We run the aerial reconnaissance pool for a group of regional fire and rescue services, which buy through one public tender.
Crews need a quadcopter drone with a gimbal camera to watch and map floods, wildfires and accident sites.

1. Supply 150 identical aircraft a year.
2. Hover for 30 minutes on one charge with the camera running.
3. Weigh no more than 5.5 kg at take-off, and lift at least twice its own weight at full thrust, so that it holds its place in gusts.
4. Travel ready to fly in our vehicle racks: at most 1.4 m across the blade tips, corner to corner, and 500 mm high.
5. Point the camera at least 140 degrees to either side, and from 20 degrees above the horizon to straight down. Keep the picture level through 30 degrees of bank. Follow at 100 degrees a second.
6. Survive a level touchdown at 2 m/s without damage.
7. Let one person in gloves change the battery without tools. It must be impossible to connect it the wrong way round. The battery must also charge in the aircraft with everything else switched off.
8. On the ground, one control worked by hand must cut power to all drives without relying on software.
9. Fly in light rain, and land on wet grass and dusty tracks.
10. Let our station workshops replace an arm or a motor with ordinary hand tools and no soldering.
11. The maker is a small drone builder that assembles at benches. It cannot keep moulds for large parts, and it does no composite lay-up itself.

The designer's answer:

I start with lift, because it sets everything else. At the 5.5 kg limit, twice the weight is 5.5 × 9.81 × 2 = 108 N, or 27 N a rotor. A 5006 outrunner on six cells with a 450 mm propeller gives 28 N at 24 A and 5,700 rpm. I plan for 4.35 kg, so each rotor hovers at 10.7 N, 3,600 rpm and 0.24 N m, against 0.35 N m rated.

Hover takes about 480 W, so half an hour needs 240 Wh. A pack of 18 cells, six in series and three in parallel, holds 21.6 V × 15 Ah = 324 Wh and leaves a quarter in reserve. Propellers of 380 mm would shrink the aircraft, but hover power rises as the diameter falls: 480 × 450 / 380 = 568 W, which uses 88 % of the pack. I keep 450 mm.

**Where the camera hangs**

The obvious place is under the belly. But the gimbal is 170 mm deep from its mounting face to the bottom of the ball. Under the battery box, the whole aircraft would have to stand about 134 mm higher for the same ground clearance, 571 mm in all. The rack allows 500. So the gimbal hangs ahead of the nose from a cantilevered plate, so that its height overlaps the battery's and is not added to it. The aircraft is then 437 mm high to the antenna tips.

This decides the rotor layout too. A square on the same 790 mm diagonal leaves 109 mm between the left and right discs, and the nose plate is 104 mm wide. I stretch the square to 635 mm across and 470 mm fore and aft. That leaves 185 mm for the nose, and 20 mm between front and rear blade tips. Over the tips the diagonal is 790 + 450 = 1,240 mm, so the arms need no folding joints, which would add play.

The price is balance. The pack sits aft, 10 mm out past the seat of its door, yet I estimate the centre of mass 19 mm ahead of the rotors' centre. I wanted 10 mm. Getting there would take the pack some 30 mm further out of the tail, so I accept that the front rotors carry about 54 %.

**Arms that must not sing**

In flight, strength is no issue for the arms. Thrust of 28 N at 296 mm from the clamp bends a 20 × 15 × 2 mm carbon tube by 8.3 N m, or 16 MPa. Vibration decides. With a rigid root and about 0.2 kg at the tip, the tube rings at about 84 Hz upright and 107 Hz sideways. Allowing for give at the root, I expect 78 and 100 Hz. Upright, that lies between the hover speed (60 Hz) and the blades' beat (120 Hz), though a hard climb runs through it. Sideways it is only just above top speed (95 Hz), so a tap test must confirm it.

Each tube is held by two split clamps between the centre plates, 24 mm apart. The outer clamp reacts 28 × 324 / 24 = 378 N. An M3 nut at 0.4 N m pulls about 670 N, and each clamp has two. The channels are 0.3 mm wider than the tube, to take bought tube as it comes. The arm slides in against a stop, and a lock screw backs up the friction. The lower plate is 6061, which takes pressed studs and spreads the speed controllers' heat; the upper is 7075.

**Coming down at 2 m/s**

The legs are the springs: pultruded carbon rods, 6 mm thick and 190 mm long, splayed 20 degrees. I estimate 1,000 MPa in them, of the 1,400 they bear. An aluminium rod of that size would see roughly three quarters of that stress and stay bent.

The gimbal, about 0.7 kg, then feels an estimated 44 g, or 300 N. At the nose plate's 52 mm neck, 87.5 mm behind the load, that gives 26.3 N m over 78 mm³, or 337 MPa. 6061 yields near 275 MPa, so this plate is 3 mm 7075. The pack feels about 70 g, near 980 N. Webs therefore tie the battery box's side walls to its four screw wells.

The same blow puts about (300 + 980) / 4 = 320 N on each foot, 216 mm outside the inner clamp. The outer clamp then takes 320 × 216 / 24 = 2,880 N against its nuts' 1,340 N, so it needs larger studs, at some cost in weight; the hull has no room to double the spacing. Two things must be worked out with them: whether the tube bears their squeeze, and whether their grip keeps the two plates, 25 mm apart, from sliding under the arm's 320 N × 0.192 m = 61 N m.

The leg collars fall short too. Each foot stands 70 mm outboard of its collar's two screws, and the collar tips on an edge 7 mm from them: 320 × 63 / 7 = 2,880 N, again against 1,340 N. The collars must be longer or take larger screws.

**Three axes and their leads**

Pan, roll and tilt use the same hollow-shaft motor, 0.08 N m rated and 0.12 N m peak, with two bearings and an encoder. Pan turns about 0.49 kg, all within 80 mm of its axis, so its inertia is below 0.0032 kg m². Rated torque reaches 100 degrees a second in 0.07 s. With the aircraft banked 30 degrees, 0.35 kg sitting 22 mm off the axis would ask at most 0.04 N m. Roll and tilt pass through the ball's centre. A heavy steel idler pin balances the tilt motor, and the camera slides 3 mm each way for trim.

A slip ring would allow endless pan, but nobody asked for it. The leads go through the 8 mm shafts and simply twist, and stops at 172 degrees protect them. Four silicone dampers keep rotor vibration from the picture. A safety pin through each catches the gimbal after 3.4 mm of stretch.

When the camera looks sideways in a 30 degree bank, tilt must take up the bank. It therefore travels 20 + 30 = 50 degrees up and 90 + 30 = 120 down. A slot for the stop screw would then cut the rear shell from seam to seam. Instead that shell is open round the idler pin, and the screw meets two notches in the front shell, at 65 up and 125 down. The camera's leads are plugged in with the ball 35 down, so they twist 85 degrees each way over 33 mm, or 2.6 a millimetre. The pan leads take 160 over 41 mm, or 3.9.

**Making 150 a year without moulds**

Canopy, hull, battery box, door, tail cap and gimbal covers are sintered PA12, which needs no tool and allows runners, lugs and vents in one piece. Walls are 2 mm on the body and 1.5 mm on the small covers. Nylon bores that must grip a pin are reamed 0.1 mm under size. Plates are laser-cut, with holes for pressed fasteners drilled. Clamps, mounts, tail block and gimbal links are milled from 6061 bar with corner radii that a cutter can reach. Only the small rubber feet need a mould. Tubes, rods, propellers, motors and electronics are bought, except the power board, which is made to my layout.

**Battery, power and service**

The pack slides in from the tail on runners, onto a socket that floats on rubber mounts. A bulkhead passes the plug only the right way up; otherwise the door stays 12 mm ajar. The door has one captive screw with a 16 mm knob, about nine turns. A latching button drives the gates of the main MOSFETs directly. On the battery box, a hand would have to reach 350 mm in between the rear blades, which sweep to 235 + 225 = 460 mm behind the centre. So the button sits on the end of a tail tube, 480 mm behind the centre and 176 mm from the nearest blade tip. The tube passes 52 mm above the door's knob, which leaves that free for a glove.

It is a carbon tube, 12 mm outside and 10 mm inside, bonded into a block between the centre plates. Its free 345 mm have a stiffness of 3 × 100,000 × 527 / 345³ = 3.9 N/mm. With 10.5 g acting at the end they ring at about 96 Hz, and at about 90 Hz with some give at the root. Like the arms upright, that lies between the hover speed and the blades' beat, and a hard climb runs through it; the tap test includes it.

The charge socket reaches the pack past that switch, through a fuse and an ideal diode, so its contacts are dead.

Power board and speed controllers lie under a hatch that the avionics tray largely covers. Every lead ends in a plug or a lug. To change an arm, the crew takes off canopy and tray, draws three bullet plugs, takes out the lock screw, slackens the clamps and slides the arm out. A motor needs the same three plugs drawn, then comes off with its mount and leads, by two screws reached through holes under the tube.

Assembly runs upward: box, hull and lower plate, clamp halves, upper plate and nose plate, then arms, electronics, tail tube and tray. The legs follow. The gimbal is built separately and its leads are threaded plug first. Canopy, pack and door come next, and propellers last, after a test of rotation.

**Check against the brief**

- Volume: not shown. It means about three aircraft a week, and their bench hours must be worked out before release. The maker keeps no large mould and buys every carbon piece.
- Hover, 30 minutes: to be tested. It takes 74 % of the pack at 480 W.
- Mass: met. The design figure is 4.35 kg; my tally of pieces is nearer 4.70 kg, which would raise hover to about 540 W and use 83 % of the pack.
- Thrust: met. At 4.70 kg the front pair runs out first, at 56 / 0.54 = 104 N, 2.2 times the weight. Full thrust draws about 100 A, above the pack's steady 70 A, so it is for gusts only.
- Rack: met, 1,240 mm of 1,400 and 437 mm of 500.
- Camera: met, 160 degrees each side (140 asked), 50 up and 120 down, 120 degrees a second. Looking ahead, 40 of roll covers the bank; looking sideways, tilt covers it. Legs, front blades and battery box enter some sideways and rearward views, and the buyer hasn't yet said whether that will do.
- Touchdown: not met by the arm clamps and leg collars, the rest to be tested; the legs, nose plate and battery box rest on estimates, and the arm clamps are sized for thrust only.
- Battery: no tools, keyed and charged in place, met; gloved handling to be tested.
- Cut-off by hand: met, free of software and reached from behind the blades. In flight, the radio's stop command still goes through the flight controller.
- Rain, wet grass and dust: to be tested. The box has drains and a shielded socket, but the charge socket is open and needs a cap, which isn't in the model yet, and the lift motors are unsealed. The ball hangs 43.5 mm off the ground with vents in its underside; how tall the grass may stand is a question for the crews.
- Repair: without soldering, met. But the clamps' nuts need a torque driver, and whether the workshops count that as an ordinary tool is still to be asked.

The model that follows doesn't have the stronger arm clamps and leg collars yet, and they hold up its release. Next I size them for landing, then drop-test.

design.py (build123d, millimetres) builds the pieces and their assembly, and ends with product, the parts list, where each made piece names the folder of its shop programs. Its other words: bodies: what moves as one, the first standing still; joins: how the copies of a body hold; joints: a tree, each at 0 in the pose drawn; after: joints that move first; holds_by: the pair that keeps a setting, or hand, or load; stops: copies that meet at the end of a range; cables: drawn only; order: each copy with the way it comes from, and how far; show: about six seconds of the product at work; comes_out: pulls right out; yearly: how many are made in a year; spec: the ratings, loads, sizes and flows of such a product; drives: what moves each axis; tools: tool points with their payload; balances: it walks, flies, swims or balances. Part 1 of 3:

FILE: design.py
"""Camera quadcopter with a three-axis ball gimbal. The nose points to -y, the aircraft's left is +x."""

import functools
import math

from build123d import *


CUT = Mode.SUBTRACT
ON_BASE = (Align.CENTER, Align.CENTER, Align.MIN)
CORNERS = [(-1, -1), (-1, 1), (1, 1), (1, -1)]  # front right, rear right, rear left, front left
CLEAR = {2: 2.4, 2.5: 2.9, 3: 3.4}  # clearance holes, ISO 273 medium
CLINCH_HOLE, STUD_D, DOWEL_D = 4.2, 3, 2.5
FIT, MILL_R, KNEE_R = 0.04, 4.5, 7  # what a spigot is under its H7 bore; corners of the milled links
DOWEL_BORE, NYLON_PRESS = DOWEL_D - 0.01, 0.1  # reamed press fits: a dowel's hole in aluminium; what a hole in nylon is under its pin

# Rotors and arms; a station is a distance inward from the motor's axis
MOTOR_X, MOTOR_Y, ARM_SWEEP = 317.5, 235, 25
ARM_W, ARM_H, ARM_WALL, ARM_R, ARM_Z = 20, 15, 2, 1.5, 200.5
ARM_TIP, ARM_ROOT, LEAD_STATION, LEG_STATION = 23, 329, 47, 178
LEAD_HOLE, ACCESS_HOLE = 12, 7
ARM_TOP, ARM_UNDER = ARM_Z + ARM_H / 2, ARM_Z - ARM_H / 2
CLAMP_STATIONS, CLAMP_BOLT, LOCK_STATION, STUD_L, STOP_L = (300, 324), 14, 312, 35, 8
CLAMP_W, CLAMP_T, CLAMP_H, CLAMP_GAP, CLAMP_PLAY, CLAMP_LEAD = 35, 8, 11.5, 0.3, 0.3, 0.8  # for a tube of 20 +-0.15
MOUNT_D, MOUNT_T, MOUNT_SCREW, MOUNT_EAR, MOUNT_BORE, MOUNT_SINK, MOUNT_FLATS = 34, 5, 18, 9, 10, 6.8, 31
MOTOR_D, MOTOR_BASE_D, MOTOR_PCD, MOTOR_H = 56, 31, 25, 23.5  # four M3 on a 25 circle
MOTOR_Z = ARM_TOP + MOUNT_T
PROP_D, PROP_HUB_D, PROP_HUB_T, PROP_SCREW, SHAFT_D = 450, 22, 4, 6, 4  # hub: 4 bore, two M3 12 apart
PROP_CAP_D, PROP_CAP_T = 20, 1.5
PROP_ANGLES = (127, 52, 129, 52)
# radius, leading edge (y, z), trailing edge (y, z), thickness
BLADE = [(7, 7, 2, -7, 2, 3.4), (22, 6, 3.6, -10, 1.4, 3.6), (42, 5, 5.5, -24, -2, 3.4), (65, 5, 6, -33, -4, 3.2), (90, 5, 6, -35, -4, 2.9),
         (122, 5, 6, -31, -1.5, 2.4), (160, 4, 6, -23, 1.8, 1.9), (195, 3, 6, -14, 3.8, 1.4), (216, 2, 6, -7, 5, 1), (PROP_D / 2, 0, 6, -3, 5.7, 0.7)]

# Legs
LEG_D, LEG_LENGTH, LEG_SPLAY, LEG_SEAT = 6, 190, 20, 7
COLLAR_L, COLLAR_W, COLLAR_R, COLLAR_WALL, SHOULDER_R = 14, 44, 4, 4, 3
COLLAR_SCREW, COLLAR_CAP_T, COLLAR_EAR_T, COLLAR_H = 17, 4.5, 7, ARM_H / 2 + COLLAR_WALL
SOCKET_W, SOCKET_L, SOCKET_BACK, SOCKET_BORE, LEG_SCREW_AT = 10, 27, 6.5, 6.1, 22
COLLAR_PIN_Y, COLLAR_PIN_L = 6.8, 6  # a dowel places the collar along the arm
LEG_REACH = ARM_UNDER / math.cos(math.radians(LEG_SPLAY))
FOOT_W, FOOT_H = 18, 33

# Frame plates
PLATE_T, NOSE_T, POST_D, POST_L, POST_THREAD = 2, 3, 6, 2 * CLAMP_H, 8
DECK_Z = ARM_Z - CLAMP_H
LOWER_Z, UPPER_Z = DECK_Z - PLATE_T, ARM_Z + CLAMP_H
SEAM_Z = UPPER_Z + PLATE_T
TRAY_Z = SEAM_Z + PLATE_T
PLATE_HALF = [(45, 125.5), (57, 98), (56, 91), (49.5, 87)]  # one quarter of both centre plates
WAIST_X, POST_X, POST_Y, BOX_SCREW_X, BOX_SCREW_Y = 55, 44, 56, 43.5, 66

# Shells
WALL, BODY_X, NOSE_Y, TAIL_Y, HULL_Z = 2, 59, -129, 128, 175
PLAN = [(30, NOSE_Y), (39, -136), (52, -135), (67, -102), (67, -87), (BODY_X, -76), (BODY_X, 96), (67, 102), (52, 135), (39, 136), (30, TAIL_Y)]
PLAN_R, SHOULDER_Z, ROOF_Z, RIDGE_Z = 4, 247, 254, 262
# y, height of the shoulder, half width and height of the roof
RIDGE = [(-70, SHOULDER_Z, 52, ROOF_Z), (-18, 243, 41, 255), (32, 240, 33, RIDGE_Z), (60, 239, 34, RIDGE_Z), (93, 243, 35, RIDGE_Z), (103, 240, 30, 253)]
TAIL_DIP = [(94, 16, 263), (104, 16, 251), (140, 16, 243)]  # between the antennas: y, half width and height of its floor
CANOPY_SCREWS_Y, CANOPY_SCREW_Z, LUG_T, LUG_PLAY, SHELL_PLAY = (-66, 8, 82), 221, 6, 0.05, 0.3
ARM_PLAY, GROMMET_HOLE = 0.8, 10
WINDOW_W, WINDOW_H, WINDOW_Z, PANE_T = 41, 17, 232.5, 1.5
PUCK_Y, PUCK_Z, PUCK_D, PUCK_H, PUCK_PCD, PEDESTAL_D = -60, 265, 88, 20, 28, 46
PUCK_LEAD_Y, PUCK_LEAD_Z = 6, 260
ANTENNA_X, ANTENNA_Y, ANTENNA_L, SMA_D = 32.5, 113, 183, 6.35  # SMA: 1/4-36
ANTENNA_SEAT, SMA_L = 4.5, 12.5
SWITCH_Y, SWITCH_D, SWITCH_DEEP, SWITCH_LEAD = 470, 7, 15, 1.4  # on the tail tube, behind the blades' sweep
TUBE_D, TUBE_BORE, TUBE_ROOT, TAIL_CAP_L = 12, 10, 101, 15
TAIL_BLOCK_W, TAIL_BLOCK_L, TAIL_SCREW = 16, 24, 6
TAIL_SCREWS = [(0, TUBE_ROOT + TAIL_BLOCK_L / 2 - TAIL_SCREW), (0, TUBE_ROOT + TAIL_BLOCK_L / 2 + TAIL_SCREW)]
PORT_Y, PORT_Z, PORT_W, PORT_H, PORT_SCREW = 9, 195, 25, 10, 21
BOX_Z, BOX_FRONT, BOX_REAR = 80, -88, 100
WELL_D, DRAIN_D = 11, 4
VENT_W, VENT_L, VENT_Z, SIDE_VENTS, FRONT_VENTS = 5, 39, 122, range(-56, 85, 28), range(-42, 43, 21)
PACK_L, PACK_W, PACK_FRONT, PACK_Z, PACK_PLAY, RAIL_X = 155, 71, -42, 99, 0.4, 24  # 6S3P of 21700 cells
PACK_REAR, PACK_MID = PACK_FRONT + PACK_L, PACK_Z + PACK_W / 2
XT_W, XT_H, XT_L, XT_Z, XT_FUNNEL = 18, 8, 12, 106, 1.5  # the pack's XT90 plug
JACK_W, JACK_H, JACK_L, JACK_SCREW, JACK_PLAY = 24, 14, 20, 16.5, 0.5  # its socket
JACK_Y, JACK_Z = PACK_FRONT - WALL - JACK_PLAY - JACK_L / 2, XT_Z - JACK_H / 2
LOOP_W, LOOP_H, LOOP_OUT = 20, 32, 16  # the pack's pull loop
DOOR_Y, DOOR_T, DOOR_SCREW, DOOR_PLAY, PAD_T, PAD_GAP, PAD_W = 103, 5, 50, 1.5, 6, 4.5, 54
HINGE_X, KNUCKLE_D, KNUCKLE_L, HINGE_PIN_D, HINGE_PIN_L, DOOR_SWING = -44, 8, 24, 4, 40, 120
HINGE_Y = DOOR_Y + KNUCKLE_D / 2
FERRULE_D, FERRULE_H, KNOB_D, KNOB_H, DOOR_THREAD = 8, 17.5, 16, 13, 6  # captive panel screw M4
HINGE_BORE, FERRULE_BORE = HINGE_PIN_D - NYLON_PRESS, FERRULE_D - NYLON_PRESS

# Electronics
BOARD_W, BOARD_L, BOARD_R, BOARD_T, BOARD_HOLE_X, BOARD_HOLE_Y, STANDOFF_L = 86, 64, 3, 1.6, 22.5, 27.5, 6
BOARD_Z = LOWER_Z + STANDOFF_L
POWER_Y, TERMINAL_X, TERMINAL_H, PACK_LEAD_X = 24, 7.2, 7, 3.3  # M5 terminals of the pack's leads
XT30_X, XT30_PITCH, XT30_MOUTH, XT30_END, XT30_Z = 35, 5, 38, 45, 2.6  # sockets of the speed controllers and the charge lead
GIMBAL_PLUG, CONTROLLER_PLUG, RADIO_PLUG, SWITCH_PLUG = (5, 6.5), (-14, 0), (-15, 14), (37, -4.5)
ESC_X, ESC_Y, ESC_W, ESC_L, ESC_H, ESC_FLOOR, ESC_SCREW, LEAD_Z = 15.5, 51.5, 17, 31, 9, 4, 11, 197
BULLET_D, BULLET_L, BULLET_PITCH, BULLET_Z = 4.2, 12, 4.5, 5.5  # 3.5 mm bullet plugs of the phase leads
STACK, BOBBIN_H, FC_W, FC_H, FC_FLOOR = 30.5, 7, 44, 15, 4  # M3 on the 30.5 board stack square
FC_Z = TRAY_Z + BOBBIN_H
RADIO_Y, RADIO_W, RADIO_L, RADIO_H, RADIO_SCREW = 75, 44, 50, 15, (7, 18)
PILOT_Y, PILOT_SCREW, PILOT_EAR_Y, PILOT_EAR_T = -111, 12.5, -6, 2.2
HARNESS_Z, PLUG_L, SIGNAL_X, RADIO_DATA_X, RADIO_VIDEO_X, SIDE_PLUG_Z = 207, 3, 10, 4.5, -4, 232

# Gimbal
PAN_Y, BALL_Y, BALL_Z, BALL_R, BALL_FLAT = -217, -239, 91, 47.5, 39.5
NOSE_HALF = [(24, -100), (45, -115), (45, -125.5), (25, -125.5), (28, -139), (38, -160), (41, -186), (48, -197), (52, -215), (46, -236), (50, -251), (36, -263)]
HANGER_X, HANGER_Y = 42, 16
DAMPER_AT, DAMPER_GAP, DAMPER_HOLE, DAMPER_LIP, DAMPER_LOBE, WASHER_T = 33, 22, 8, 2, 17, 0.8
DAMPER_TRAVEL = 3.4  # the dampers stretch this far before the safety pins catch the gimbal
CARRIER_Z = SEAM_Z - POST_L - PLATE_T
FLOAT_Z = CARRIER_Z - DAMPER_GAP - PLATE_T
GM_D, GM_H, GM_PCD, GM_BORE = 36, 18, 22, 8  # gimbal motor: four M2 on a 22 circle in each face
BASE_PILOT, ROTOR_PILOT, PILOT_H = 18, 15, 1.2  # its spigots
MICRO_W, MICRO_T, MICRO_AT = 7, 2.5, 5.7  # the gimbal's plugs, 7.4 across corners, pass every 8 bore and groove
PAN_CUP_D, PAN_CUP_T, PAN_CUP_H = 46, 1.5, 18.5
PAN_Z = FLOAT_Z - PAN_CUP_T
HUB_Z = PAN_Z - GM_H
PAN_PIN_R, PAN_PIN_L, PAN_PIN_UP, PAN_SCREW_UP = 19.8, 10, 6, 4  # pan stop: a dowel in the hub meets an M3 screw in the housing
PAN_STOP = round(180 - math.degrees(math.asin((DOWEL_D + 3) / 2 / PAN_PIN_R)))
TILT_STOPS, TILT_PIN_R, TILT_SLOT = (-65, 125), 17.5, 3.8  # tilt stop: an M3 screw in the cheek runs in the rear shell's opening and meets notches in the front shell
COVER_W, COVER_H, COVER_WALL, GIMBAL_BOARD_W, GIMBAL_BOARD_Z = 52, 19, 1.5, 38, STANDOFF_L - PLATE_T
INLET_W, INLET_H, INLET_END, GIMBAL_SOCKET_R = 15, 6, 34, 11.5  # the controller's sockets
LINK_W, LINK_T, LUG_FACE, FACE_T, GROOVE_DEEP = 24, 10, 5, 3, 5.5  # pan arm and yoke
ROLL_FACE, ROLL_CUP_D, ROLL_CUP_END, COWL_WALL, COWL_SCREW_Z = 55, 46, 95, 1.5, 28  # from the ball's centre, aft
CHEEK_IN, CHEEK_FRONT, BAND_IN, BAND_OUT, CAP_D, CAP_SCREW_R, CAP_FLOOR = 41, -18.5, 49.5, 54, 50, 17.5, 4
CHEEK_OUT = CHEEK_IN + LUG_FACE
LEAD_WAY_Y, LEAD_GROOVE_W, LEAD_GROOVE_DEEP, LEAD_GROOVE_R = 19, 3, 2, 8  # the leads' way along the inside of the yoke
LENS_R, GLASS_D, GLASS_T, GLASS_SEAT = 25, 42, 1.5, 37
CAMERA_W, CAMERA_FRONT, CAMERA_REAR, CAMERA_SCREW, CAMERA_TRIM = 30, -30, 27, 6, 3
EAR_X, EAR_Z, EAR_W, EAR_T = 19, 26, 8, 4
FRONT_SCREWS, REAR_SCREWS = [[(s * k * EAR_X, s * EAR_Z) for s in (-1, 1)] for k in (1, -1)]
BALL_VENTS, BALL_VENT_W, BALL_VENT_Y = (-9, -3, 3, 9), 2.5, (7, 25)  # in the underside of both shells
IDLER_X, IDLER_BORE, IDLER_W, IDLER_FLANGE = -37, 10, 4, 0.8  # flanged bearing F6700, 10 x 15 x 4
PIN_HEAD_D, PIN_HEAD_T = 27, 4


def block(x, y, z, mode=Mode.ADD):
    """A box between two values on each axis."""
    with Locations((min(x), min(y), min(z))):
        Box(*(abs(b - a) for a, b in (x, y, z)), align=Align.MIN, mode=mode)


def rod(d, start, way, length, mode=Mode.ADD):
    """A boss, or with CUT a hole."""
    with Locations(Plane(origin=start, z_dir=way)):
        Cylinder(d / 2, length, align=ON_BASE, mode=mode)


def lead_in(d, start, way, size=0.5):
    """Chamfers the mouth of a hole."""
    with Locations(Plane(origin=start, z_dir=way)):
        Cone(d / 2 + size, d / 2 - size, 2 * size, align=ON_BASE, mode=CUT)


def outline(points, plane=Plane.XY, r=0):
    with BuildSketch(plane) as sketch:
        with BuildLine():
            Polyline(*points, close=True)
        make_face()
        if r:
            fillet(sketch.vertices(), r)
    return sketch.sketch


def panel(w, h, r, plane=Plane.XY, at=(0, 0)):
    with BuildSketch(plane) as sketch:
        with Locations(at):
            RectangleRounded(w, h, r)
    return sketch.sketch


def lathe(points):
    """A half section (radius, z), to revolve about Z."""
    return outline(points, Plane.XZ)


def both_sides(half):
    return [*half, *[(-x, y) for x, y in reversed(half)]]


def inset(points, by):
    """An anticlockwise polygon with each side moved inward."""
    moved = []
    for a, b, c in zip([points[-1], *points], points, [*points[1:], points[0]]):
        m, n = [Vector(p[1] - q[1], q[0] - p[0]).normalized() for p, q in ((a, b), (b, c))]
        moved.append(tuple(Vector(b) + (m + n) * (by / (1 + m.dot(n))))[:2])
    return moved


def ring(d, count, start=45):
    return [(d / 2 * math.cos(a), d / 2 * math.sin(a)) for k in range(count) for a in [math.radians(start + 360 * k / count)]]


def four(x, y, centre=0):
    return [(sx * x, centre + sy * y) for sx, sy in CORNERS]


def facing(at, way, x=None):
    """A place whose z axis points that way."""
    return Location(Plane(origin=at, z_dir=way, x_dir=x))


def up(x, y, z):
    return Pos(x, y, z)


def down(x, y, z):
    return facing((x, y, z), NZ, X)


def point(place, x=0, y=0, z=0):
    return list((place * Pos(x, y, z)).position)


def heading(place, x=0, y=0, z=0):
    return list((place * Pos(x, y, z)).position - place.position)


X, Y, Z, NX, NY, NZ = (1, 0, 0), (0, 1, 0), (0, 0, 1), (-1, 0, 0), (0, -1, 0), (0, 0, -1)
ARMS = [Pos(sx * MOTOR_X, sy * MOTOR_Y) * Rot(0, 0, sy * (90 - sx * (90 - ARM_SWEEP))) for sx, sy in CORNERS]  # x points outward
MOTORS = [arm * Pos(0, 0, MOTOR_Z) for arm in ARMS]
ROTORS = [Pos(sx * MOTOR_X, sy * MOTOR_Y, MOTOR_Z) * Rot(0, 0, angle) for (sx, sy), angle in zip(CORNERS, PROP_ANGLES)]
COLLARS = [arm * Pos(-LEG_STATION, 0, ARM_Z) for arm in ARMS]
LEG = Pos(0, 0, -ARM_H / 2) * Rot(0, -LEG_SPLAY, 0)  # in a collar; z points up the leg
BOLTS = [tuple(point(arm, -s, t)[:2]) for arm in ARMS for s in CLAMP_STATIONS for t in (-CLAMP_BOLT, CLAMP_BOLT)]
NOSE_BOLTS = [(x, y) for x, y in BOLTS if y < NOSE_HALF[0][1]]
ESC_SCREWS = [(x, y + k * ESC_SCREW) for x, y in four(ESC_X, ESC_Y) for k in (-1, 1)]
PILOT_SCREWS = [(s * PILOT_SCREW, PILOT_Y + PILOT_EAR_Y) for s in (-1, 1)]
CANOPY_SCREWS = [(s, y) for s in (-1, 1) for y in CANOPY_SCREWS_Y]
LOCKS = [tuple(point(arm, -LOCK_STATION)[:2]) for arm in ARMS]
ARM_STOPS = [tuple(point(arm, -ARM_ROOT - CLINCH_HOLE / 2)[:2]) for arm in ARMS]
GM_HOLES = ring(GM_PCD, 4)
CAP_HOLES = ring(2 * CAP_SCREW_R, 2, 25)
STACK_HOLES = four(STACK / 2, STACK / 2)
TILT_PIN = ring(2 * TILT_PIN_R, 1, sum(TILT_STOPS) / 2)[0]  # y, z
BALL = Pos(0, BALL_Y, BALL_Z)
ROLL_BASE = ROLL_FACE + GM_H
TILT_FACE = CHEEK_IN - GM_H
CRADLE_FLOOR = -CAMERA_W / 2 - FACE_T
# Pan, roll and tilt motor: origin on the base, z toward the rotor
GIMBAL_MOTORS = [facing((0, PAN_Y, PAN_Z), NZ, X), BALL * facing((0, ROLL_BASE, 0), NY, X), BALL * facing((CHEEK_IN, 0, 0), NX, Z)]
CAP_SEATS = [facing((s * CHEEK_OUT, 0, 0), (s, 0, 0), NY) for s in (1, -1)]
CHEEK_THREADS = list(zip(CAP_SEATS, (CAP_HOLES, CAP_HOLES + GM_HOLES[1::2])))  # for the caps and the idler pin
HUB_TOP, HUB_Y, COWL_SCREW_Y = HUB_Z - BALL_Z, PAN_Y - BALL_Y, ROLL_BASE + LINK_T / 2


# ---------------------------------------------------------------- frame

def centre_plate_outline():
    return outline(both_sides([*[(x, -y) for x, y in PLATE_HALF], *reversed(PLATE_HALF)]), r=3)


def make_lower_plate():
    """Aluminium: it takes the clamps' studs and the arms' stops, carries the speed controllers and spreads their heat."""
    with BuildPart() as plate:
        extrude(centre_plate_outline(), PLATE_T)
        with BuildSketch():
            with Locations(*BOLTS):
                Circle(STUD_D / 2)
            with Locations(*ARM_STOPS, *four(BOARD_HOLE_X, BOARD_HOLE_Y), *four(BOX_SCREW_X, BOX_SCREW_Y), *ESC_SCREWS):
                Circle(CLINCH_HOLE / 2)
            with Locations(*four(POST_X, POST_Y), *TAIL_SCREWS):
                Circle(CLEAR[3] / 2)
            RectangleRounded(56, 40, 8)
            with Locations((0, -ESC_Y), (0, ESC_Y)):  # the front one passes the battery leads and their lugs
                RectangleRounded(14, ESC_L, 4)
            with Locations((0, -88), (0, 88)):
                RectangleRounded(20, 22, 6)
        extrude(amount=PLATE_T, mode=CUT)
    return plate.part


def make_upper_plate():
    """All plugs and terminals of the power board and the speed controllers lie under its hatch; unplugged, these lift out while the arms stay clamped.
    Beside the hatch it reaches to the hull's lip, and the tray closes it against the rotors' twist."""
    waist = PLATE_HALF[-1][0]
    with BuildPart() as plate:
        extrude(centre_plate_outline(), PLATE_T)
        extrude(outline(both_sides([(waist - 2, -POST_Y - 6), (WAIST_X, 2 - POST_Y), (WAIST_X, POST_Y - 2), (waist - 2, POST_Y + 6)]), r=3), PLATE_T)
        with BuildSketch() as holes:
            Rectangle(BOARD_W + 1, 2 * XT30_END + 2)
            Rectangle(2 * ESC_X + ESC_W + 6, 2 * (ESC_Y + BULLET_L) + ESC_L + 4)
            fillet(holes.vertices(), 4)
            with Locations(*BOLTS, *four(POST_X, POST_Y)):
                Circle(CLEAR[3] / 2)
            with Locations(*LOCKS):  # M3
                Circle(3 / 2)
            with Locations((0, RADIO_Y + RADIO_SCREW[1])):  # room for the radio's screw heads
                SlotCenterToCenter(2 * RADIO_SCREW[0], 7)
            with Locations(*[(s * BODY_X, CANOPY_SCREWS_Y[1]) for s in (-1, 1)]):  # the hull's middle lugs pass
                RectangleRounded(2 * (WALL + LUG_T + SHELL_PLAY), 14, 4)
        extrude(amount=PLATE_T, mode=CUT)
    return plate.part


def make_avionics_tray():
    """Closes the hatch, carries flight controller and radio, and leads the radio's heat into the frame."""
    side, end, tail = PLATE_HALF[-1][0], POST_Y + 6, RADIO_Y + RADIO_L / 2 + 1
    with BuildPart() as tray:
        extrude(outline(both_sides([(side, -end), (side, end), (RADIO_W / 2 + 1, end), (RADIO_W / 2 + 1, tail)]), r=4), PLATE_T)
        with BuildSketch():
            with Locations(*four(POST_X, POST_Y), *four(*RADIO_SCREW, RADIO_Y)):
                Circle(CLEAR[3] / 2)
            with Locations(*STACK_HOLES):
                Circle(CLINCH_HOLE / 2)
            RectangleRounded(18, 30, 4)
            with Locations((0, -37), (0, 37)):
                SlotOverall(40, 14)
            with Locations((-32, 0), (32, 0)):
                SlotOverall(40, 12, rotation=90)
        extrude(amount=PLATE_T, mode=CUT)
    return tray.part


def make_nose_plate():
    with BuildPart() as plate:
        extrude(outline(both_sides(NOSE_HALF[::-1]), r=4), NOSE_T)
        with BuildSketch():
            with Locations(*NOSE_BOLTS, *four(HANGER_X, HANGER_Y, PAN_Y)):
                Circle(CLEAR[3] / 2)
            with Locations(*PILOT_SCREWS):  # M2.5
                Circle(2.5 / 2)
            with Locations((0, PAN_Y)):
                Circle(7)
            for start in range(22, 360, 90):
                SlotArc(Edge.make_circle(20, Plane((0, PAN_Y, 0)), start, start + 46), 7)
        extrude(amount=NOSE_T, mode=CUT)
    return plate.part


def make_post():
    """Spacer tapped M3 at both ends, between the centre plates and under the nose plate."""
    with BuildPart() as post:
        Cylinder(POST_D / 2, POST_L, align=ON_BASE)
        chamfer(post.edges().filter_by(GeomType.CIRCLE), 0.3)
        rod(2.5, (0, 0, 0), Z, POST_L, CUT)
        rod(3, (0, 0, 0), Z, POST_THREAD, CUT)
        rod(3, (0, 0, POST_L), NZ, POST_THREAD, CUT)
    return post.part


def make_tail_block():
    """Stands between the centre plates and holds the tail tube; origin on the lower plate."""
    with BuildPart() as holder:
        extrude(panel(TAIL_BLOCK_W, TAIL_BLOCK_L, 2), POST_L)
        rod(TUBE_D, (0, -TAIL_BLOCK_L / 2, CLAMP_H), Y, TAIL_BLOCK_L, CUT)
        for y in (-TAIL_SCREW, TAIL_SCREW):
            rod(3, (0, y, 0), Z, CLAMP_H, CUT)
    return holder.part


def make_tail_cap():
    """Closes the tail tube and carries the arming switch; origin on the inside of its end wall, z points aft."""
    with BuildPart() as cap:
        rod(TUBE_D + 2 * WALL, (0, 0, -TAIL_CAP_L), Z, TAIL_CAP_L + WALL)
        rod(TUBE_D, (0, 0, -TAIL_CAP_L), Z, TAIL_CAP_L, CUT)
        rod(SWITCH_D + 2 * SHELL_PLAY, (0, 0, 0), Z, WALL, CUT)
    return cap.part


def make_arm():
    """Carbon tube, 125 GPa along its length; origin on the motor's axis, in the middle of the tube.
    With its motor it rings at 100 Hz in the rotor's plane, above the top speed (95 Hz), and at 78 Hz upright, between the hover speed (60 Hz) and the blades' beat (120 Hz)."""
    with BuildPart() as arm:
        extrude(panel(ARM_W, ARM_H, ARM_R, Plane.YZ.offset(-ARM_ROOT)), ARM_ROOT + ARM_TIP)
        chamfer(arm.edges().group_by(Axis.X)[0], 0.5)
        extrude(panel(ARM_W - 2 * ARM_WALL, ARM_H - 2 * ARM_WALL, 0.5, Plane.YZ.offset(-ARM_ROOT)), ARM_ROOT + ARM_TIP, mode=CUT)
        rod(LEAD_HOLE, (-LEAD_STATION, 0, 0), Z, ARM_H, CUT)
        rod(3.2, (-LOCK_STATION, 0, 0), Z, ARM_H, CUT)  # for the lock screw
        rod(DOWEL_D + 0.1, (-LEG_STATION, COLLAR_PIN_Y, -ARM_H / 2), Z, ARM_WALL + 0.5, CUT)
        for x in (-MOUNT_SCREW, MOUNT_SCREW):
            rod(CLEAR[3], (x, 0, 0), Z, ARM_H, CUT)
            rod(ACCESS_HOLE, (x, 0, 0), NZ, ARM_H, CUT)  # the screw and its driver pass the lower wall
    return arm.part


def make_root_clamp():
    """Half of a split clamp, which drops over two studs; origin on the tube's axis."""
    flank, mouth = (ARM_W + CLAMP_PLAY) / 2, CLAMP_T / 2
    channel = [(flank + CLAMP_LEAD, -mouth), (flank, CLAMP_LEAD - mouth), (flank, mouth - CLAMP_LEAD), (flank + CLAMP_LEAD, mouth)]
    with BuildPart() as clamp:
        extrude(panel(CLAMP_T, CLAMP_W, 2, Plane.XY.offset(CLAMP_GAP)), CLAMP_H - CLAMP_GAP)
        extrude(outline([(x, y) for y, x in both_sides(channel)]), ARM_H / 2, both=True, mode=CUT)
        for y in (-CLAMP_BOLT, CLAMP_BOLT):
            rod(CLEAR[3], (0, y, 0), Z, CLAMP_H, CUT)
    return clamp.part


def make_motor_mount():
    r = MOUNT_D / 2
    slant = math.acos((r - MOUNT_EAR / 2) / MOUNT_SCREW)
    with BuildPart() as mount:
        with BuildSketch() as lozenge:
            Polygon(*[(x * r / math.cos(slant), y * r / math.sin(slant)) for x, y in ((1, 0), (0, 1), (-1, 0), (0, -1))], align=None)
            fillet([v for v in lozenge.vertices() if abs(v.X) < 1], r)
            fillet([v for v in lozenge.vertices() if abs(v.Y) < 1], MOUNT_EAR / 2)
            Rectangle(4 * r, MOUNT_FLATS, mode=Mode.INTERSECT)
        extrude(amount=MOUNT_T)
        rod(MOUNT_BORE, (0, 0, 0), Z, MOUNT_T, CUT)
        for x in (-MOUNT_SCREW, MOUNT_SCREW):
            rod(3, (x, 0, 0), Z, MOUNT_T, CUT)
        with Locations(*[facing((x, y, 0), NZ) for x, y in ring(MOTOR_PCD, 4)]):
            CounterSinkHole(CLEAR[3] / 2, MOUNT_SINK / 2, counter_sink_angle=90)  # ISO 10642 M3
    return mount.part


def make_prop_cap():
    with BuildPart() as cap:
        Cylinder(PROP_CAP_D / 2, PROP_CAP_T, align=ON_BASE)
        rod(SHAFT_D + 0.3, (0, 0, 0), Z, PROP_CAP_T, CUT)
        for y in (-PROP_SCREW, PROP_SCREW):
            rod(CLEAR[3], (0, y, 0), Z, PROP_CAP_T, CUT)
    return cap.part


# ---------------------------------------------------------------- legs

def collar_half(side, ear_t):
    """Half of the collar round the arm, above (1) or below (-1) its middle."""
    with BuildPart() as half:
        extrude(panel(ARM_W + 2 * COLLAR_WALL, 2 * COLLAR_H, SHOULDER_R, Plane.YZ), COLLAR_L / 2, both=True)
        block((-COLLAR_L, COLLAR_L), (-ARM_W, ARM_W), (side * CLAMP_GAP, -side * ARM_H), CUT)
        extrude(panel(COLLAR_L, COLLAR_W, COLLAR_R, Plane.XY.offset(side * CLAMP_GAP)), side * (ear_t - CLAMP_GAP))
        Box(2 * COLLAR_L, ARM_W + CLAMP_PLAY, ARM_H, mode=CUT)
        for y in (-COLLAR_SCREW, COLLAR_SCREW):
            rod(CLEAR[3] if side > 0 else 3, (0, y, -ARM_H), Z, 2 * ARM_H, CUT)
    return half.part


def make_leg_cap():
    return collar_half(1, COLLAR_CAP_T)


def socket_side():
    """The leg's socket from the side, as (x, z): outer root, outer and inner edge of the mouth, inner root."""
    splay = math.radians(LEG_SPLAY)
    axis = COLLAR_WALL * math.tan(splay)
    mouth = [point(LEG, x, 0, -SOCKET_L)[::2] for x in ((COLLAR_L / 2 - axis) * math.cos(splay), -SOCKET_BACK)]
    return [(COLLAR_L / 2, -COLLAR_H), *map(tuple, mouth), (axis - SOCKET_BACK / math.cos(splay), -COLLAR_H)]


def make_leg_clamp():
    with BuildPart() as clamp:
        add(collar_half(-1, COLLAR_EAR_T))
        extrude(outline(socket_side(), Plane.XZ), SOCKET_W / 2, both=True)  # flat-sided, to mill in two set-ups
        rod(SOCKET_BORE, point(LEG, z=-LEG_SEAT), heading(LEG, z=-1), SOCKET_L, CUT)
        lead_in(SOCKET_BORE, point(LEG, z=-SOCKET_L), heading(LEG, z=1))
        rod(3, point(LEG, z=-LEG_SCREW_AT), heading(LEG, x=-1), SOCKET_BACK + 1, CUT)
        rod(DOWEL_BORE, (0, COLLAR_PIN_Y, 0), NZ, COLLAR_H, CUT)
    return clamp.part


def make_leg():
    """Pultruded carbon rod: four of them spring back from a touchdown at 2 m/s, with 1000 of their 1400 MPa."""
    with BuildPart() as leg:
        Cylinder(LEG_D / 2, LEG_LENGTH, align=ON_BASE)
    return leg.part


SOLE = Plane(origin=(0, 0, 0), z_dir=(math.sin(math.radians(LEG_SPLAY)), 0, math.cos(math.radians(LEG_SPLAY))))
FOOT_FLOOR = LEG_REACH - LEG_SEAT - LEG_LENGTH


def make_foot():
    """Z runs up the leg; the sole is cut to lie flat on the ground."""
    with BuildPart() as foot:
        loft([panel(w, w, r, Plane.XY.offset(z)) for z, w, r in ((-5, FOOT_W + 1, 3), (FOOT_H - 5, 12, 4.5), (FOOT_H, 9, 4))], ruled=True)
        split(bisect_by=SOLE)
        rod(LEG_D, (0, 0, FOOT_FLOOR), Z, FOOT_H, CUT)
    return foot.part


# ---------------------------------------------------------------- shells

def plan(z, by=0, rounded=True):
    """The body's outline at a height, moved inward."""
    return outline(inset(both_sides(PLAN), by), Plane.XY.offset(z), rounded * max(PLAN_R - by, 1))


def roof_section(y, shoulder, half, top, wall):
    """Across the canopy at y; its slopes run on past the side walls."""
    slope = (top - shoulder) / (BODY_X - half)
    shoulder -= wall * math.hypot(1, slope)
    half = BODY_X - (top - wall - shoulder) / slope
    return outline(both_sides([(BODY_X + 2, SEAM_Z - 3), (BODY_X + 2, shoulder - 2 * slope), (half, top - wall)]), Plane.XZ.offset(-y))


def canopy_body(wall=0):
    """The canopy's skin, or with a wall the room inside it."""
    bevel, first, last = ROOF_Z - SHOULDER_Z, RIDGE[0][0], 90
    with BuildPart() as body:
        slant = wall * (math.sqrt(2) - 1)
        loft([plan(z, by, False) for z, by in ((SEAM_Z - 2, wall - 1), (SHOULDER_Z - slant - 1, wall - 1), (ROOF_Z - wall, bevel + slant))], ruled=True)
        block((-80, 80), (first, last), (0, 300), CUT)
        loft([roof_section(y - wall * (y > last), *rest, wall) for y, *rest in RIDGE], ruled=True)
        loft([roof_section(*row, wall) for row in ((58, 237, 52, 244), (last, SHOULDER_Z, 52, ROOF_Z))], ruled=True)
        loft([outline(both_sides([(half + wall, z - wall), (half + wall + 12, z - wall + 12)]), Plane.XZ.offset(-y)) for y, half, z in TAIL_DIP], ruled=True, mode=CUT)
        extrude(plan(SEAM_Z - wall / 2, wall), RIDGE_Z, mode=Mode.INTERSECT)
    return body.part


def make_canopy():
    with BuildPart() as canopy:
        add(canopy_body())
        rod(PEDESTAL_D, (0, PUCK_Y, PUCK_Z), NZ, PUCK_Z - SHOULDER_Z)
        add(canopy_body(WALL), mode=CUT)
        rod(PEDESTAL_D - 2 * WALL, (0, PUCK_Y, PUCK_Z - WALL), NZ, 20, CUT)
        for x, y in ring(PUCK_PCD, 3, 90):
            rod(CLEAR[3], (x, PUCK_Y + y, PUCK_Z), NZ, WALL, CUT)
        rod(GROMMET_HOLE + 7, (0, PUCK_LEAD_Y, PUCK_LEAD_Z), NZ, 2 * WALL)  # level seat for the grommet of the puck's lead
        rod(GROMMET_HOLE + 4, (0, PUCK_LEAD_Y, PUCK_LEAD_Z - WALL), NZ, 2 * WALL, CUT)
        rod(GROMMET_HOLE, (0, PUCK_LEAD_Y, PUCK_LEAD_Z), NZ, WALL, CUT)
        for x in (-ANTENNA_X, ANTENNA_X):
            rod(18, (x, ANTENNA_Y, ROOF_Z - 1.5), NZ, ANTENNA_SEAT)  # a pad bears the antenna's lever and keeps its socket from turning
            extrude(Pos(x, ANTENNA_Y) * hexagon(8 + 2 * SHELL_PLAY, ROOF_Z - ANTENNA_SEAT), -WALL, mode=CUT)
            rod(6.8, (x, ANTENNA_Y, ROOF_Z), NZ, ANTENNA_SEAT, CUT)  # SMA bulkhead
        extrude(panel(WINDOW_W, WINDOW_H, 3, Plane.XZ.offset(-NOSE_Y), (0, WINDOW_Z)), -2 * WALL, mode=CUT)
        block((-29, 29), (NOSE_Y - 1, NOSE_Y + 2 * WALL), (SEAM_Z, SEAM_Z + NOSE_T + 2 * SHELL_PLAY), CUT)  # the nose plate passes
        for s, y in CANOPY_SCREWS:
            rod(CLEAR[2.5], (s * BODY_X, y, CANOPY_SCREW_Z), (-s, 0, 0), WALL, CUT)
    return canopy.part


def hull_body(wall=0):
    """The hull's skin, or with a wall the room inside it; it lifts toward nose and tail."""
    rise = [(NOSE_Y - 10, 6), (BOX_FRONT - 2, 0), (BOX_REAR + 2, 0), (TAIL_Y + 10, 6)]
    with BuildPart() as body:
        extrude(plan(HULL_Z - 1, wall), SEAM_Z - HULL_Z + 1 + wall)
        extrude(outline([*[(y, HULL_Z + z + wall) for y, z in rise], (rise[-1][0], 300), (rise[0][0], 300)], Plane.YZ), 80, both=True, mode=Mode.INTERSECT)
    return body.part


def make_hull():
    inner, top = BODY_X - WALL, PACK_Z + PACK_W + PACK_PLAY
    with BuildPart() as hull:
        add(hull_body())
        add(hull_body(WALL), mode=CUT)
        for y in (-36, 36):  # the floor is open to the vented box
            extrude(panel(72, 62, 8, Plane.XY.offset(HULL_Z), (0, y)), WALL, mode=CUT)
        rail = [(PACK_FRONT + 1, top), (BOX_REAR - 10, top), (BOX_REAR - WALL - 0.5, top + 1), (BOX_REAR - WALL - 0.5, HULL_Z + WALL), (PACK_FRONT + 1, HULL_Z + WALL)]
        for x in (-RAIL_X, RAIL_X):  # two rails hold the pack down along its whole way in
            extrude(outline(rail, Plane.YZ.offset(x)), 1.5, both=True)
        rod(TUBE_D + 2 * SHELL_PLAY, (0, TAIL_Y, ARM_Z), NY, WALL, CUT)  # the tail tube passes
        for x, y in four(BOX_SCREW_X, BOX_SCREW_Y):
            rod(9, (x, y, HULL_Z), Z, LOWER_Z - HULL_Z)
            rod(CLEAR[3], (x, y, HULL_Z), Z, LOWER_Z - HULL_Z, CUT)
        for s in (-1, 1):  # a lip locates the canopy
            block((s * (inner - 1.5), s * inner), (CANOPY_SCREWS_Y[0], CANOPY_SCREWS_Y[-1]), (SEAM_Z - 3, SEAM_Z))
            block((s * (inner - 1.5), s * (inner - SHELL_PLAY)), (CANOPY_SCREWS_Y[0], CANOPY_SCREWS_Y[-1]), (SEAM_Z, SEAM_Z + 2.5))
        for s, y in CANOPY_SCREWS:
            lug = [(inner, SEAM_Z - 10), (inner, SEAM_Z), (inner - LUG_PLAY, SEAM_Z), (inner - LUG_PLAY, CANOPY_SCREW_Z + 4), (inner - 1, CANOPY_SCREW_Z + 5), (inner - LUG_T, CANOPY_SCREW_Z + 5), (inner - LUG_T, SEAM_Z - 3)]
            extrude(outline([(s * x, z) for x, z in lug], Plane.XZ.offset(-y)), 4, both=True)
            rod(3.5, (s * inner, y, CANOPY_SCREW_Z), (-s, 0, 0), LUG_T, CUT)  # M2.5 insert
        for arm in ARMS:
            window = Plane(origin=point(arm, -CLAMP_STATIONS[0] + 8, 0, ARM_Z), x_dir=heading(arm, y=1), z_dir=heading(arm, x=1))
            extrude(panel(ARM_W + 2 * ARM_PLAY, ARM_H + 2 * ARM_PLAY, ARM_R, window), 20, mode=CUT)
        extrude(panel(PORT_W + 2 * SHELL_PLAY, PORT_H + 2 * SHELL_PLAY, 3, Plane.YZ.offset(-BODY_X), (PORT_Y, PORT_Z)), WALL, mode=CUT)
        for k in (-1, 1):
            rod(CLEAR[3], (-BODY_X, PORT_Y + k * PORT_SCREW, PORT_Z), X, WALL, CUT)
        rod(GROMMET_HOLE, (0, NOSE_Y, HARNESS_Z), Y, WALL, CUT)  # the gimbal's harness and its slit grommet drop into a notch under the nose plate
        block((-3.5, 3.5), (NOSE_Y, NOSE_Y + WALL), (HARNESS_Z, SEAM_Z), CUT)
    return hull.part


def box_body(wall=0):
    """The battery box's skin, or with a wall the room inside it."""
    with BuildPart() as body:
        extrude(panel(2 * (BODY_X - wall), BOX_REAR - BOX_FRONT - 2 * wall, 6 - wall, Plane.XY.offset(BOX_Z + wall), (0, (BOX_FRONT + BOX_REAR) / 2)), HULL_Z - BOX_Z - wall)
        fillet(body.edges().group_by(Axis.Z)[0], 3 - wall)
    return body.part


def funnel(w, h, r, plane, at, size):
    """Chamfers the mouth of a rounded window that runs in along the plane's z."""
    loft([panel(w + 2 * size, h + 2 * size, r + size, plane, at), panel(w, h, r, plane.offset(size), at)], mode=CUT)


def make_battery_box():
    """Runners and guides lead the pack from the mouth to a bulkhead, whose window passes the plug only if the pack lies the right way; any other way the door stays 12 ajar."""
    side, reach, floor, mouth = PACK_W / 2 + PACK_PLAY, BODY_X - WALL, BOX_Z + WALL, Plane.XZ.offset(-DOOR_Y)
    bulkhead, back, shaft, seat = PACK_FRONT - WALL, JACK_Y - JACK_L / 2, JACK_SCREW + 5.5, JACK_Z - BOBBIN_H
    bay = (2 * side, PACK_W + PACK_PLAY, 3, mouth, (0, PACK_MID + PACK_PLAY / 2))  # its sill is level with the runners
    with BuildPart() as box:
        add(box_body())
        extrude(panel(PACK_W + 2 * (DOOR_PLAY + WALL), PACK_W + 2 * (DOOR_PLAY + WALL), 5, mouth, (0, PACK_MID)), DOOR_Y - BOX_REAR)  # seat of the door
        add(box_body(WALL), mode=CUT)
        extrude(panel(*bay), DOOR_Y - BOX_REAR + WALL, mode=CUT)
        funnel(*bay, 1)
        with BuildSketch(Plane.YZ):
            with Locations(*[(y, VENT_Z) for y in SIDE_VENTS]):
                SlotOverall(VENT_L, VENT_W, rotation=90)
        extrude(amount=BODY_X, both=True, mode=CUT)
        with BuildSketch(Plane.XZ.offset(-BOX_FRONT)):
            with Locations(*[(x, VENT_Z) for x in FRONT_VENTS]):
                SlotOverall(VENT_L, VENT_W, rotation=90)
        extrude(amount=-WALL, mode=CUT)
        block((-reach, reach), (bulkhead, PACK_FRONT), (floor, PACK_Z + PACK_W))
        block((-shaft - WALL, shaft + WALL), (back - WALL, bulkhead), (floor, VENT_Z + VENT_L / 2 + 8))  # backs the socket and shields it from the vents' rain
        block((-shaft, shaft), (back, bulkhead), (floor, HULL_Z), CUT)
        extrude(panel(XT_W + 2 * XT_FUNNEL, XT_H + 2 * XT_FUNNEL, 2, Plane.XZ.offset(-PACK_FRONT), (0, XT_Z)), WALL, mode=CUT)
        for s in (-1, 1):  # runner, guide with its rib, air way and the socket's boss
            block((s * RAIL_X - 0.8, s * RAIL_X + 0.8), (PACK_FRONT, BOX_REAR - WALL), (floor, PACK_Z))
            block((s * RAIL_X - 3, s * RAIL_X + 3), (PACK_FRONT, BOX_REAR - WALL), (PACK_Z - WALL, PACK_Z))
            block((s * side, s * (side + WALL)), (PACK_FRONT, BOX_REAR - WALL), (PACK_MID - 4, PACK_MID + 4))
            block((s * side, s * reach), (13, 15), (PACK_MID - 4, PACK_MID + 4))
            extrude(panel(12, 60, 5, Plane.XZ.offset(-PACK_FRONT), (s * (side + 11), VENT_Z + 6)), WALL, mode=CUT)
            rod(9, (s * JACK_SCREW, JACK_Y, floor), Z, seat - floor)
            rod(4, (s * JACK_SCREW, JACK_Y, seat), NZ, 7, CUT)  # M3 insert
            lug = [PACK_MID + s * z for z in (KNUCKLE_L / 2 + SHELL_PLAY, HINGE_PIN_L / 2)]  # of the door's hinge
            block((HINGE_X - KNUCKLE_D / 2, HINGE_X + KNUCKLE_D / 2), (BOX_REAR, HINGE_Y), lug)
            rod(KNUCKLE_D, (HINGE_X, HINGE_Y, min(lug)), Z, max(lug) - min(lug))
        rod(HINGE_BORE, (HINGE_X, HINGE_Y, PACK_MID - HINGE_PIN_L / 2), Z, HINGE_PIN_L, CUT)
        rod(11, (DOOR_SCREW, DOOR_Y, PACK_MID), NY, 12)
        rod(5, (DOOR_SCREW, DOOR_Y, PACK_MID), NY, 10, CUT)  # M4 insert
        for x, y in [(0, JACK_Y), *[(x, y) for x in (-32, 0, 32) for y in (BOX_FRONT + 7, PACK_FRONT + 5, BOX_REAR - 7)]]:  # drains in every room, at both ends of the pack's
            rod(DRAIN_D, (x, y, BOX_Z), Z, WALL, CUT)
        for x, y in four(BOX_SCREW_X, BOX_SCREW_Y):  # wells for the screws, each with a web that hangs the side wall on it
            rod(WELL_D, (x, y, floor), Z, HULL_Z - floor)
            block((x, math.copysign(reach, x)), (y - WALL / 2, y + WALL / 2), (floor, HULL_Z))
            rod(WELL_D - 3, (x, y, BOX_Z), Z, HULL_Z - BOX_Z - 1.25 * WALL, CUT)
            rod(CLEAR[3], (x, y, HULL_Z), NZ, 2 * WALL, CUT)
    return box.part


def make_battery_door():
    """Hinged on the right, with a hood over the pack's pull loop; deep enough to let the pack sit aft, against the gimbal's weight. Z points aft."""
    depth, room, hood = PACK_REAR + PAD_GAP - DOOR_Y, PACK_W + 2 * DOOR_PLAY, PACK_REAR + LOOP_OUT + 2 - DOOR_Y
    r, swing = KNUCKLE_D / 2, math.radians(DOOR_SWING)
    # The heel, as (x, z) from the hinge while the door is open, then bears on the box's rear wall.
    heel = [(0, 0), (-r - 2, BOX_REAR - HINGE_Y), (-r - 5, BOX_REAR - HINGE_Y), (-r - 5, 0)]
    with BuildPart() as door:
        extrude(panel(room + 2 * WALL, room + 2 * WALL, 5), depth + WALL)
        chamfer(door.edges().group_by(Axis.Z)[-1], 1.5)
        extrude(panel(LOOP_W + 8 + 2 * WALL, LOOP_H + 6 + 2 * WALL, 6), hood + WALL)
        chamfer(door.edges().group_by(Axis.Z)[-1], 1.5)
        with BuildSketch():
            with Locations((DOOR_SCREW / 2, 0)):
                SlotCenterToCenter(DOOR_SCREW, KNOB_D)
        extrude(amount=DOOR_T)
        block((HINGE_X, 0), (-KNUCKLE_L / 2, KNUCKLE_L / 2), (0, KNUCKLE_D))
        rod(KNUCKLE_D, (HINGE_X, -KNUCKLE_L / 2, r), Y, KNUCKLE_L)
        extrude(outline([(HINGE_X + a * math.cos(swing) + b * math.sin(swing), r - a * math.sin(swing) + b * math.cos(swing)) for a, b in heel], Plane.XZ), KNUCKLE_L / 2, both=True)
        extrude(panel(room, room, 3), depth, mode=CUT)
        extrude(panel(LOOP_W + 8, LOOP_H + 6, 4), hood, mode=CUT)
        rod(HINGE_PIN_D + SHELL_PLAY, (HINGE_X, -KNUCKLE_L / 2, r), Y, KNUCKLE_L, CUT)
        rod(FERRULE_BORE, (DOOR_SCREW, 0, 0), Z, DOOR_T, CUT)
        lead_in(FERRULE_BORE, (DOOR_SCREW, 0, DOOR_T), NZ)
    return door.part


def make_battery_pad():
    with BuildPart() as pad:
        extrude(panel(PAD_W, PAD_W, 4), PAD_T)
        extrude(panel(LOOP_W + 12, LOOP_H + 8, 4), PAD_T, mode=CUT)
    return pad.part


def make_nose_window():
    with BuildPart() as pane:
        extrude(panel(WINDOW_W + 8, WINDOW_H + 8, 4), PANE_T)
    return pane.part


def make_power_board():
    with BuildPart() as board:
        extrude(panel(BOARD_W, BOARD_L, BOARD_R), BOARD_T)
        for x, y in four(BOARD_HOLE_X, BOARD_HOLE_Y):
            rod(3.2, (x, y, 0), Z, BOARD_T, CUT)
    return board.part


# ---------------------------------------------------------------- gimbal; arm, yoke, cradle and shells have their origin in the ball's centre

def make_carrier_plate():
    """The upper damper plate, which hangs under the nose plate on four posts."""
    side, ear = DAMPER_AT + DAMPER_LOBE / 2, HANGER_X + 5
    quarter = [(18, 35), (26, side), (side, side), (side, 26), (ear, 21)]
    with BuildPart() as plate:
        extrude(outline(both_sides([*[(x, -y) for x, y in quarter], *reversed(quarter)]), r=6), PLATE_T)
        with BuildSketch():
            with Locations(*four(DAMPER_AT, DAMPER_AT)):
                Circle(DAMPER_HOLE / 2)
            with Locations(*four(HANGER_X, HANGER_Y)):
                Circle(CLEAR[3] / 2)
            RectangleRounded(COVER_W + 2, COVER_W + 2, 6)  # the board cover lifts out through it
        extrude(amount=PLATE_T, mode=CUT)
    return plate.part


def make_floating_plate():
    """The lower damper plate, which carries the pan motor."""
    with BuildPart() as plate:
        with BuildSketch() as cross:
            Rectangle(COVER_W, COVER_W)
            for angle in (45, -45):
                SlotCenterToCenter(2 * math.sqrt(2) * DAMPER_AT, DAMPER_LOBE, rotation=angle)
            fillet([v for v in cross.vertices() if max(abs(v.X), abs(v.Y)) < COVER_W / 2 + 0.1], 6)
            with Locations(*four(DAMPER_AT, DAMPER_AT)):
                Circle(DAMPER_HOLE / 2, mode=CUT)
        extrude(amount=PLATE_T)
        rod(BASE_PILOT - 1, (0, 0, 0), Z, PLATE_T, CUT)
        for holes, d in ((GM_HOLES, CLEAR[2]), (STACK_HOLES, CLINCH_HOLE)):
            for x, y in holes:
                rod(d, (x, y, 0), Z, PLATE_T, CUT)
    return plate.part


def make_board_cover():
    """A closed roof over the gimbal's controller. It goes on last, from above; the harness's sealed socket looks aft through its notch."""
    seat = GIMBAL_BOARD_Z + BOARD_T
    with BuildPart() as cover:
        extrude(panel(COVER_W, COVER_W, 5), COVER_H)
        chamfer(cover.edges().group_by(Axis.Z)[-1], 1)
        extrude(panel(COVER_W - 2 * COVER_WALL, COVER_W - 2 * COVER_WALL, 3.5), COVER_H - COVER_WALL, mode=CUT)
        for x, y in STACK_HOLES[1::2]:
            rod(7, (x, y, seat), Z, COVER_H - seat)
            rod(CLEAR[3], (x, y, seat), Z, COVER_H - seat, CUT)
        block((-INLET_W / 2 - SHELL_PLAY, INLET_W / 2 + SHELL_PLAY), (COVER_W / 2 - COVER_WALL, COVER_W / 2), (0, seat + INLET_H + SHELL_PLAY), CUT)
    return cover.part


def make_pan_housing():
    """A cup round the pan motor; z runs from its seat to its rim."""
    r = PAN_CUP_D / 2
    with BuildPart() as cup:
        revolve(lathe([(BASE_PILOT / 2, 0), (r, 0), (r, PAN_CUP_H - 0.5), (r - 0.5, PAN_CUP_H), (r - PAN_CUP_T, PAN_CUP_H), (r - PAN_CUP_T, PAN_CUP_T), (BASE_PILOT / 2, PAN_CUP_T)]), Axis.Z)
        for x, y in GM_HOLES:
            rod(CLEAR[2], (x, y, 0), Z, PAN_CUP_T, CUT)
        rod(3, (0, 0, PAN_CUP_T + GM_H - PAN_SCREW_UP), NY, r, CUT)  # stop screw, aft
    return cup.part


def near(sketch, *places):
    """The sketch's corners at these places."""
    return [v for v in sketch.vertices() if any(math.dist((v.X, v.Y), p) < 0.5 for p in places)]

def pan_arm_side():
    """Seen from the side: a beam and a leg, each thinned to a lug for its motor."""
    lug, beam, back = HUB_TOP - LUG_FACE, HUB_TOP - LINK_T, ROLL_BASE + LINK_T
    step, foot = LINK_T - LUG_FACE, LINK_W / 2 + 2
    neck, knee, ankle = (HUB_Y + foot, lug), (ROLL_BASE, beam), (ROLL_BASE + LUG_FACE, foot)
    with BuildSketch() as side:
        add(outline([(HUB_Y, HUB_TOP), (HUB_Y, lug), neck, (neck[0] + step, beam), knee, (ROLL_BASE, -foot), (ankle[0], -foot), ankle, (back, foot + step), (back, HUB_TOP)]))
        fillet(near(side, neck, ankle, knee, (back, HUB_TOP)), KNEE_R)
    return side.sketch


def pan_arm_plan(end):
    """Seen from above: the round hub, and the beam as far aft as `end`."""
    r = PAN_CUP_D / 2
    with BuildSketch() as hub:
        with Locations((0, HUB_Y)):
            Circle(r)
            Rectangle(LINK_W, end - HUB_Y, align=(Align.CENTER, Align.MIN))
        fillet(near(hub, *[(s * LINK_W / 2, HUB_Y + math.sqrt(r * r - LINK_W ** 2 / 4)) for s in (-1, 1)]), MILL_R)
    return hub.sketch


def make_pan_arm():
    """From the hub under the pan motor aft and down to the base of the roll motor; the leads lie in an open groove along its top."""
    back = ROLL_BASE + LINK_T
    with BuildPart() as arm:
        extrude(Plane.YZ * pan_arm_side(), LINK_W / 2, both=True, dir=X)
        extrude(Pos(0, 0, HUB_TOP) * pan_arm_plan(ROLL_FACE), LUG_FACE, dir=NZ)
        block((-GM_BORE / 2, GM_BORE / 2), (HUB_Y, back), (HUB_TOP - GROOVE_DEEP, HUB_TOP), CUT)
        rod(ROTOR_PILOT, (0, HUB_Y, HUB_TOP), NZ, LINK_T, CUT)
        lead_in(ROTOR_PILOT, (0, HUB_Y, HUB_TOP), NZ, 0.3)
        rod(DOWEL_BORE, (0, HUB_Y - PAN_PIN_R, HUB_TOP), NZ, LUG_FACE, CUT)
        rod(BASE_PILOT, (0, ROLL_BASE, 0), Y, LUG_FACE, CUT)
        lead_in(BASE_PILOT, (0, ROLL_BASE, 0), Y, 0.3)
        for a, b in GM_HOLES:
            rod(CLEAR[2], (a, ROLL_BASE, b), Y, LUG_FACE, CUT)
            rod(CLEAR[2], (a, HUB_Y + b, HUB_TOP), NZ, LUG_FACE, CUT)
        for s in (-1, 1):
            rod(2, (s * LINK_W / 2, COWL_SCREW_Y, COWL_SCREW_Z), (-s, 0, 0), 6, CUT)
    return arm.part


def cowl_body(wall=0):
    """The cowl's skin, or with a wall the room inside it."""
    half, top, end = LINK_W / 2 + SHELL_PLAY + COWL_WALL - wall, HUB_TOP + SHELL_PLAY + COWL_WALL - wall, ROLL_CUP_END - wall
    front, under, r = HUB_Y + PAN_CUP_D / 2 + 3 - wall, HUB_TOP - LINK_T, ROLL_CUP_D / 2 - wall
    corners = [(front, 0)] if wall else [(front, under), (ROLL_BASE, under), (ROLL_BASE, 0)]
    with BuildPart() as body:
        with BuildSketch(Plane.YZ) as side:
            add(outline([(front, top), *corners, (end - 3, 0), (end - 3, top)]))
            fillet(near(side, (end - 3, top)), 14 - wall)
            if not wall:
                fillet(near(side, (ROLL_BASE, under)), KNEE_R)
        extrude(amount=half, both=True)
        revolve(outline([(0, ROLL_FACE + 1 - wall), (r, ROLL_FACE + 1 - wall), (r, end - 1), (r - 3, end + 2), (10, end + 3.4), (0, end + 3.4)]), Axis.Y)
    return body.part


def make_arm_cowl():
    """Slides over the pan arm from behind: it closes the leads' groove and houses the roll motor."""
    with BuildPart() as cowl:
        add(cowl_body())
        add(cowl_body(COWL_WALL), mode=CUT)
        for s in (-1, 1):
            rod(7, (s * (LINK_W / 2 + LUG_PLAY), COWL_SCREW_Y, COWL_SCREW_Z), (s, 0, 0), 1)
            rod(CLEAR[2], (s * LINK_W / 2, COWL_SCREW_Y, COWL_SCREW_Z), (s, 0, 0), 3, CUT)
    return cowl.part


def yoke_outline():
    """Seen from above: a round band between the cheeks, with a flat pad for the roll motor's rotor."""
    pad, seat, ramp = LINK_W / 2 + 3, ROLL_FACE - FACE_T, 20
    blend = math.atan2(pad, ROLL_FACE) + math.acos(BAND_OUT / math.hypot(pad, ROLL_FACE))
    outer, inner, foot = [(x, math.sqrt(r * r - x * x)) for x, r in ((CHEEK_OUT, BAND_OUT), (CHEEK_IN, BAND_IN), (ramp, BAND_IN))]
    with BuildSketch() as band:
        with BuildLine():
            Polyline(outer, (CHEEK_OUT, CHEEK_FRONT), (CHEEK_IN, CHEEK_FRONT), inner)
            RadiusArc(inner, foot, -BAND_IN)
            Polyline(foot, (LINK_W / 2, seat), (0, seat), (0, ROLL_FACE), (pad, ROLL_FACE), (BAND_OUT * math.sin(blend), BAND_OUT * math.cos(blend)))
            RadiusArc((BAND_OUT * math.sin(blend), BAND_OUT * math.cos(blend)), outer, BAND_OUT)
        make_face()
        fillet(near(band, inner, (LINK_W / 2, seat), outer, (pad, ROLL_FACE)), MILL_R)
        mirror(about=Plane.YZ)
    return band.sketch


def make_yoke():
    """Wraps the back of the ball. The tilt motor's spigot and the idler pin sit in one bore, reamed through both cheeks."""
    back = LEAD_GROOVE_R - LEAD_GROOVE_DEEP
    with BuildPart() as yoke:
        extrude(yoke_outline(), LINK_W / 2, both=True)
        with BuildSketch():  # open groove of the leads
            Circle(BAND_IN - back)
            with Locations((0, LEAD_WAY_Y)):
                Rectangle(2 * (CHEEK_IN - back), BAND_IN, align=(Align.CENTER, Align.MIN), mode=Mode.INTERSECT)
            offset(amount=LEAD_GROOVE_R)
        extrude(amount=LEAD_GROOVE_W / 2, both=True, mode=CUT)
        rod(ROTOR_PILOT, (0, ROLL_FACE, 0), NY, FACE_T, CUT)
        lead_in(ROTOR_PILOT, (0, ROLL_FACE, 0), NY, 0.3)
        for d, y in ((BASE_PILOT, 0), (GM_BORE, LEAD_WAY_Y)):
            rod(d, (-CHEEK_OUT, y, 0), X, 2 * CHEEK_OUT, CUT)
        lead_in(BASE_PILOT, (-CHEEK_OUT, 0, 0), X, 0.3)
        for a, b in GM_HOLES:
            rod(CLEAR[2], (a, ROLL_FACE, b), NY, FACE_T, CUT)
            rod(CLEAR[2], (CHEEK_IN, a, b), X, LUG_FACE, CUT)
        for seat, holes in CHEEK_THREADS:
            for x, y in holes:
                rod(2, point(seat, x, y), heading(seat, z=-1), LUG_FACE, CUT)
        rod(3, (-CHEEK_IN, *TILT_PIN), NX, LUG_FACE, CUT)
    return yoke.part


def make_joint_cap():
    """Covers a cheek with its screws and leads; origin on the cheek's outer face, x forward."""
    r = CAP_D / 2
    with BuildPart() as cap:
        revolve(lathe([(r - 1.4, -LUG_FACE), (r, -LUG_FACE), (r - 1.8, 4), (r - 4.5, 7.2), (10, 8), (0, 8), (0, 6.5), (r - 6.2, 6.2), (r - 3.2, 3.4)]), Axis.Z)
        block((-r - 1, 0), (-LINK_W / 2 - SHELL_PLAY, LINK_W / 2 + SHELL_PLAY), (-LUG_FACE, SHELL_PLAY), CUT)
        for x, y in CAP_HOLES:
            rod(7, (x, y, 0), Z, 6.6)
            rod(CLEAR[2], (x, y, 0), Z, CAP_FLOOR, CUT)
            rod(4.4, (x, y, CAP_FLOOR), Z, 5, CUT)
    return cap.part


PIN_SHOULDER = CHEEK_OUT + IDLER_X - 0.5  # short of the bearing: the tilt motor alone locates the ball
PIN_LENGTH, PIN_SEAT, PIN_NECK = CHEEK_OUT + IDLER_X + IDLER_W, LUG_FACE + 1, 11.5
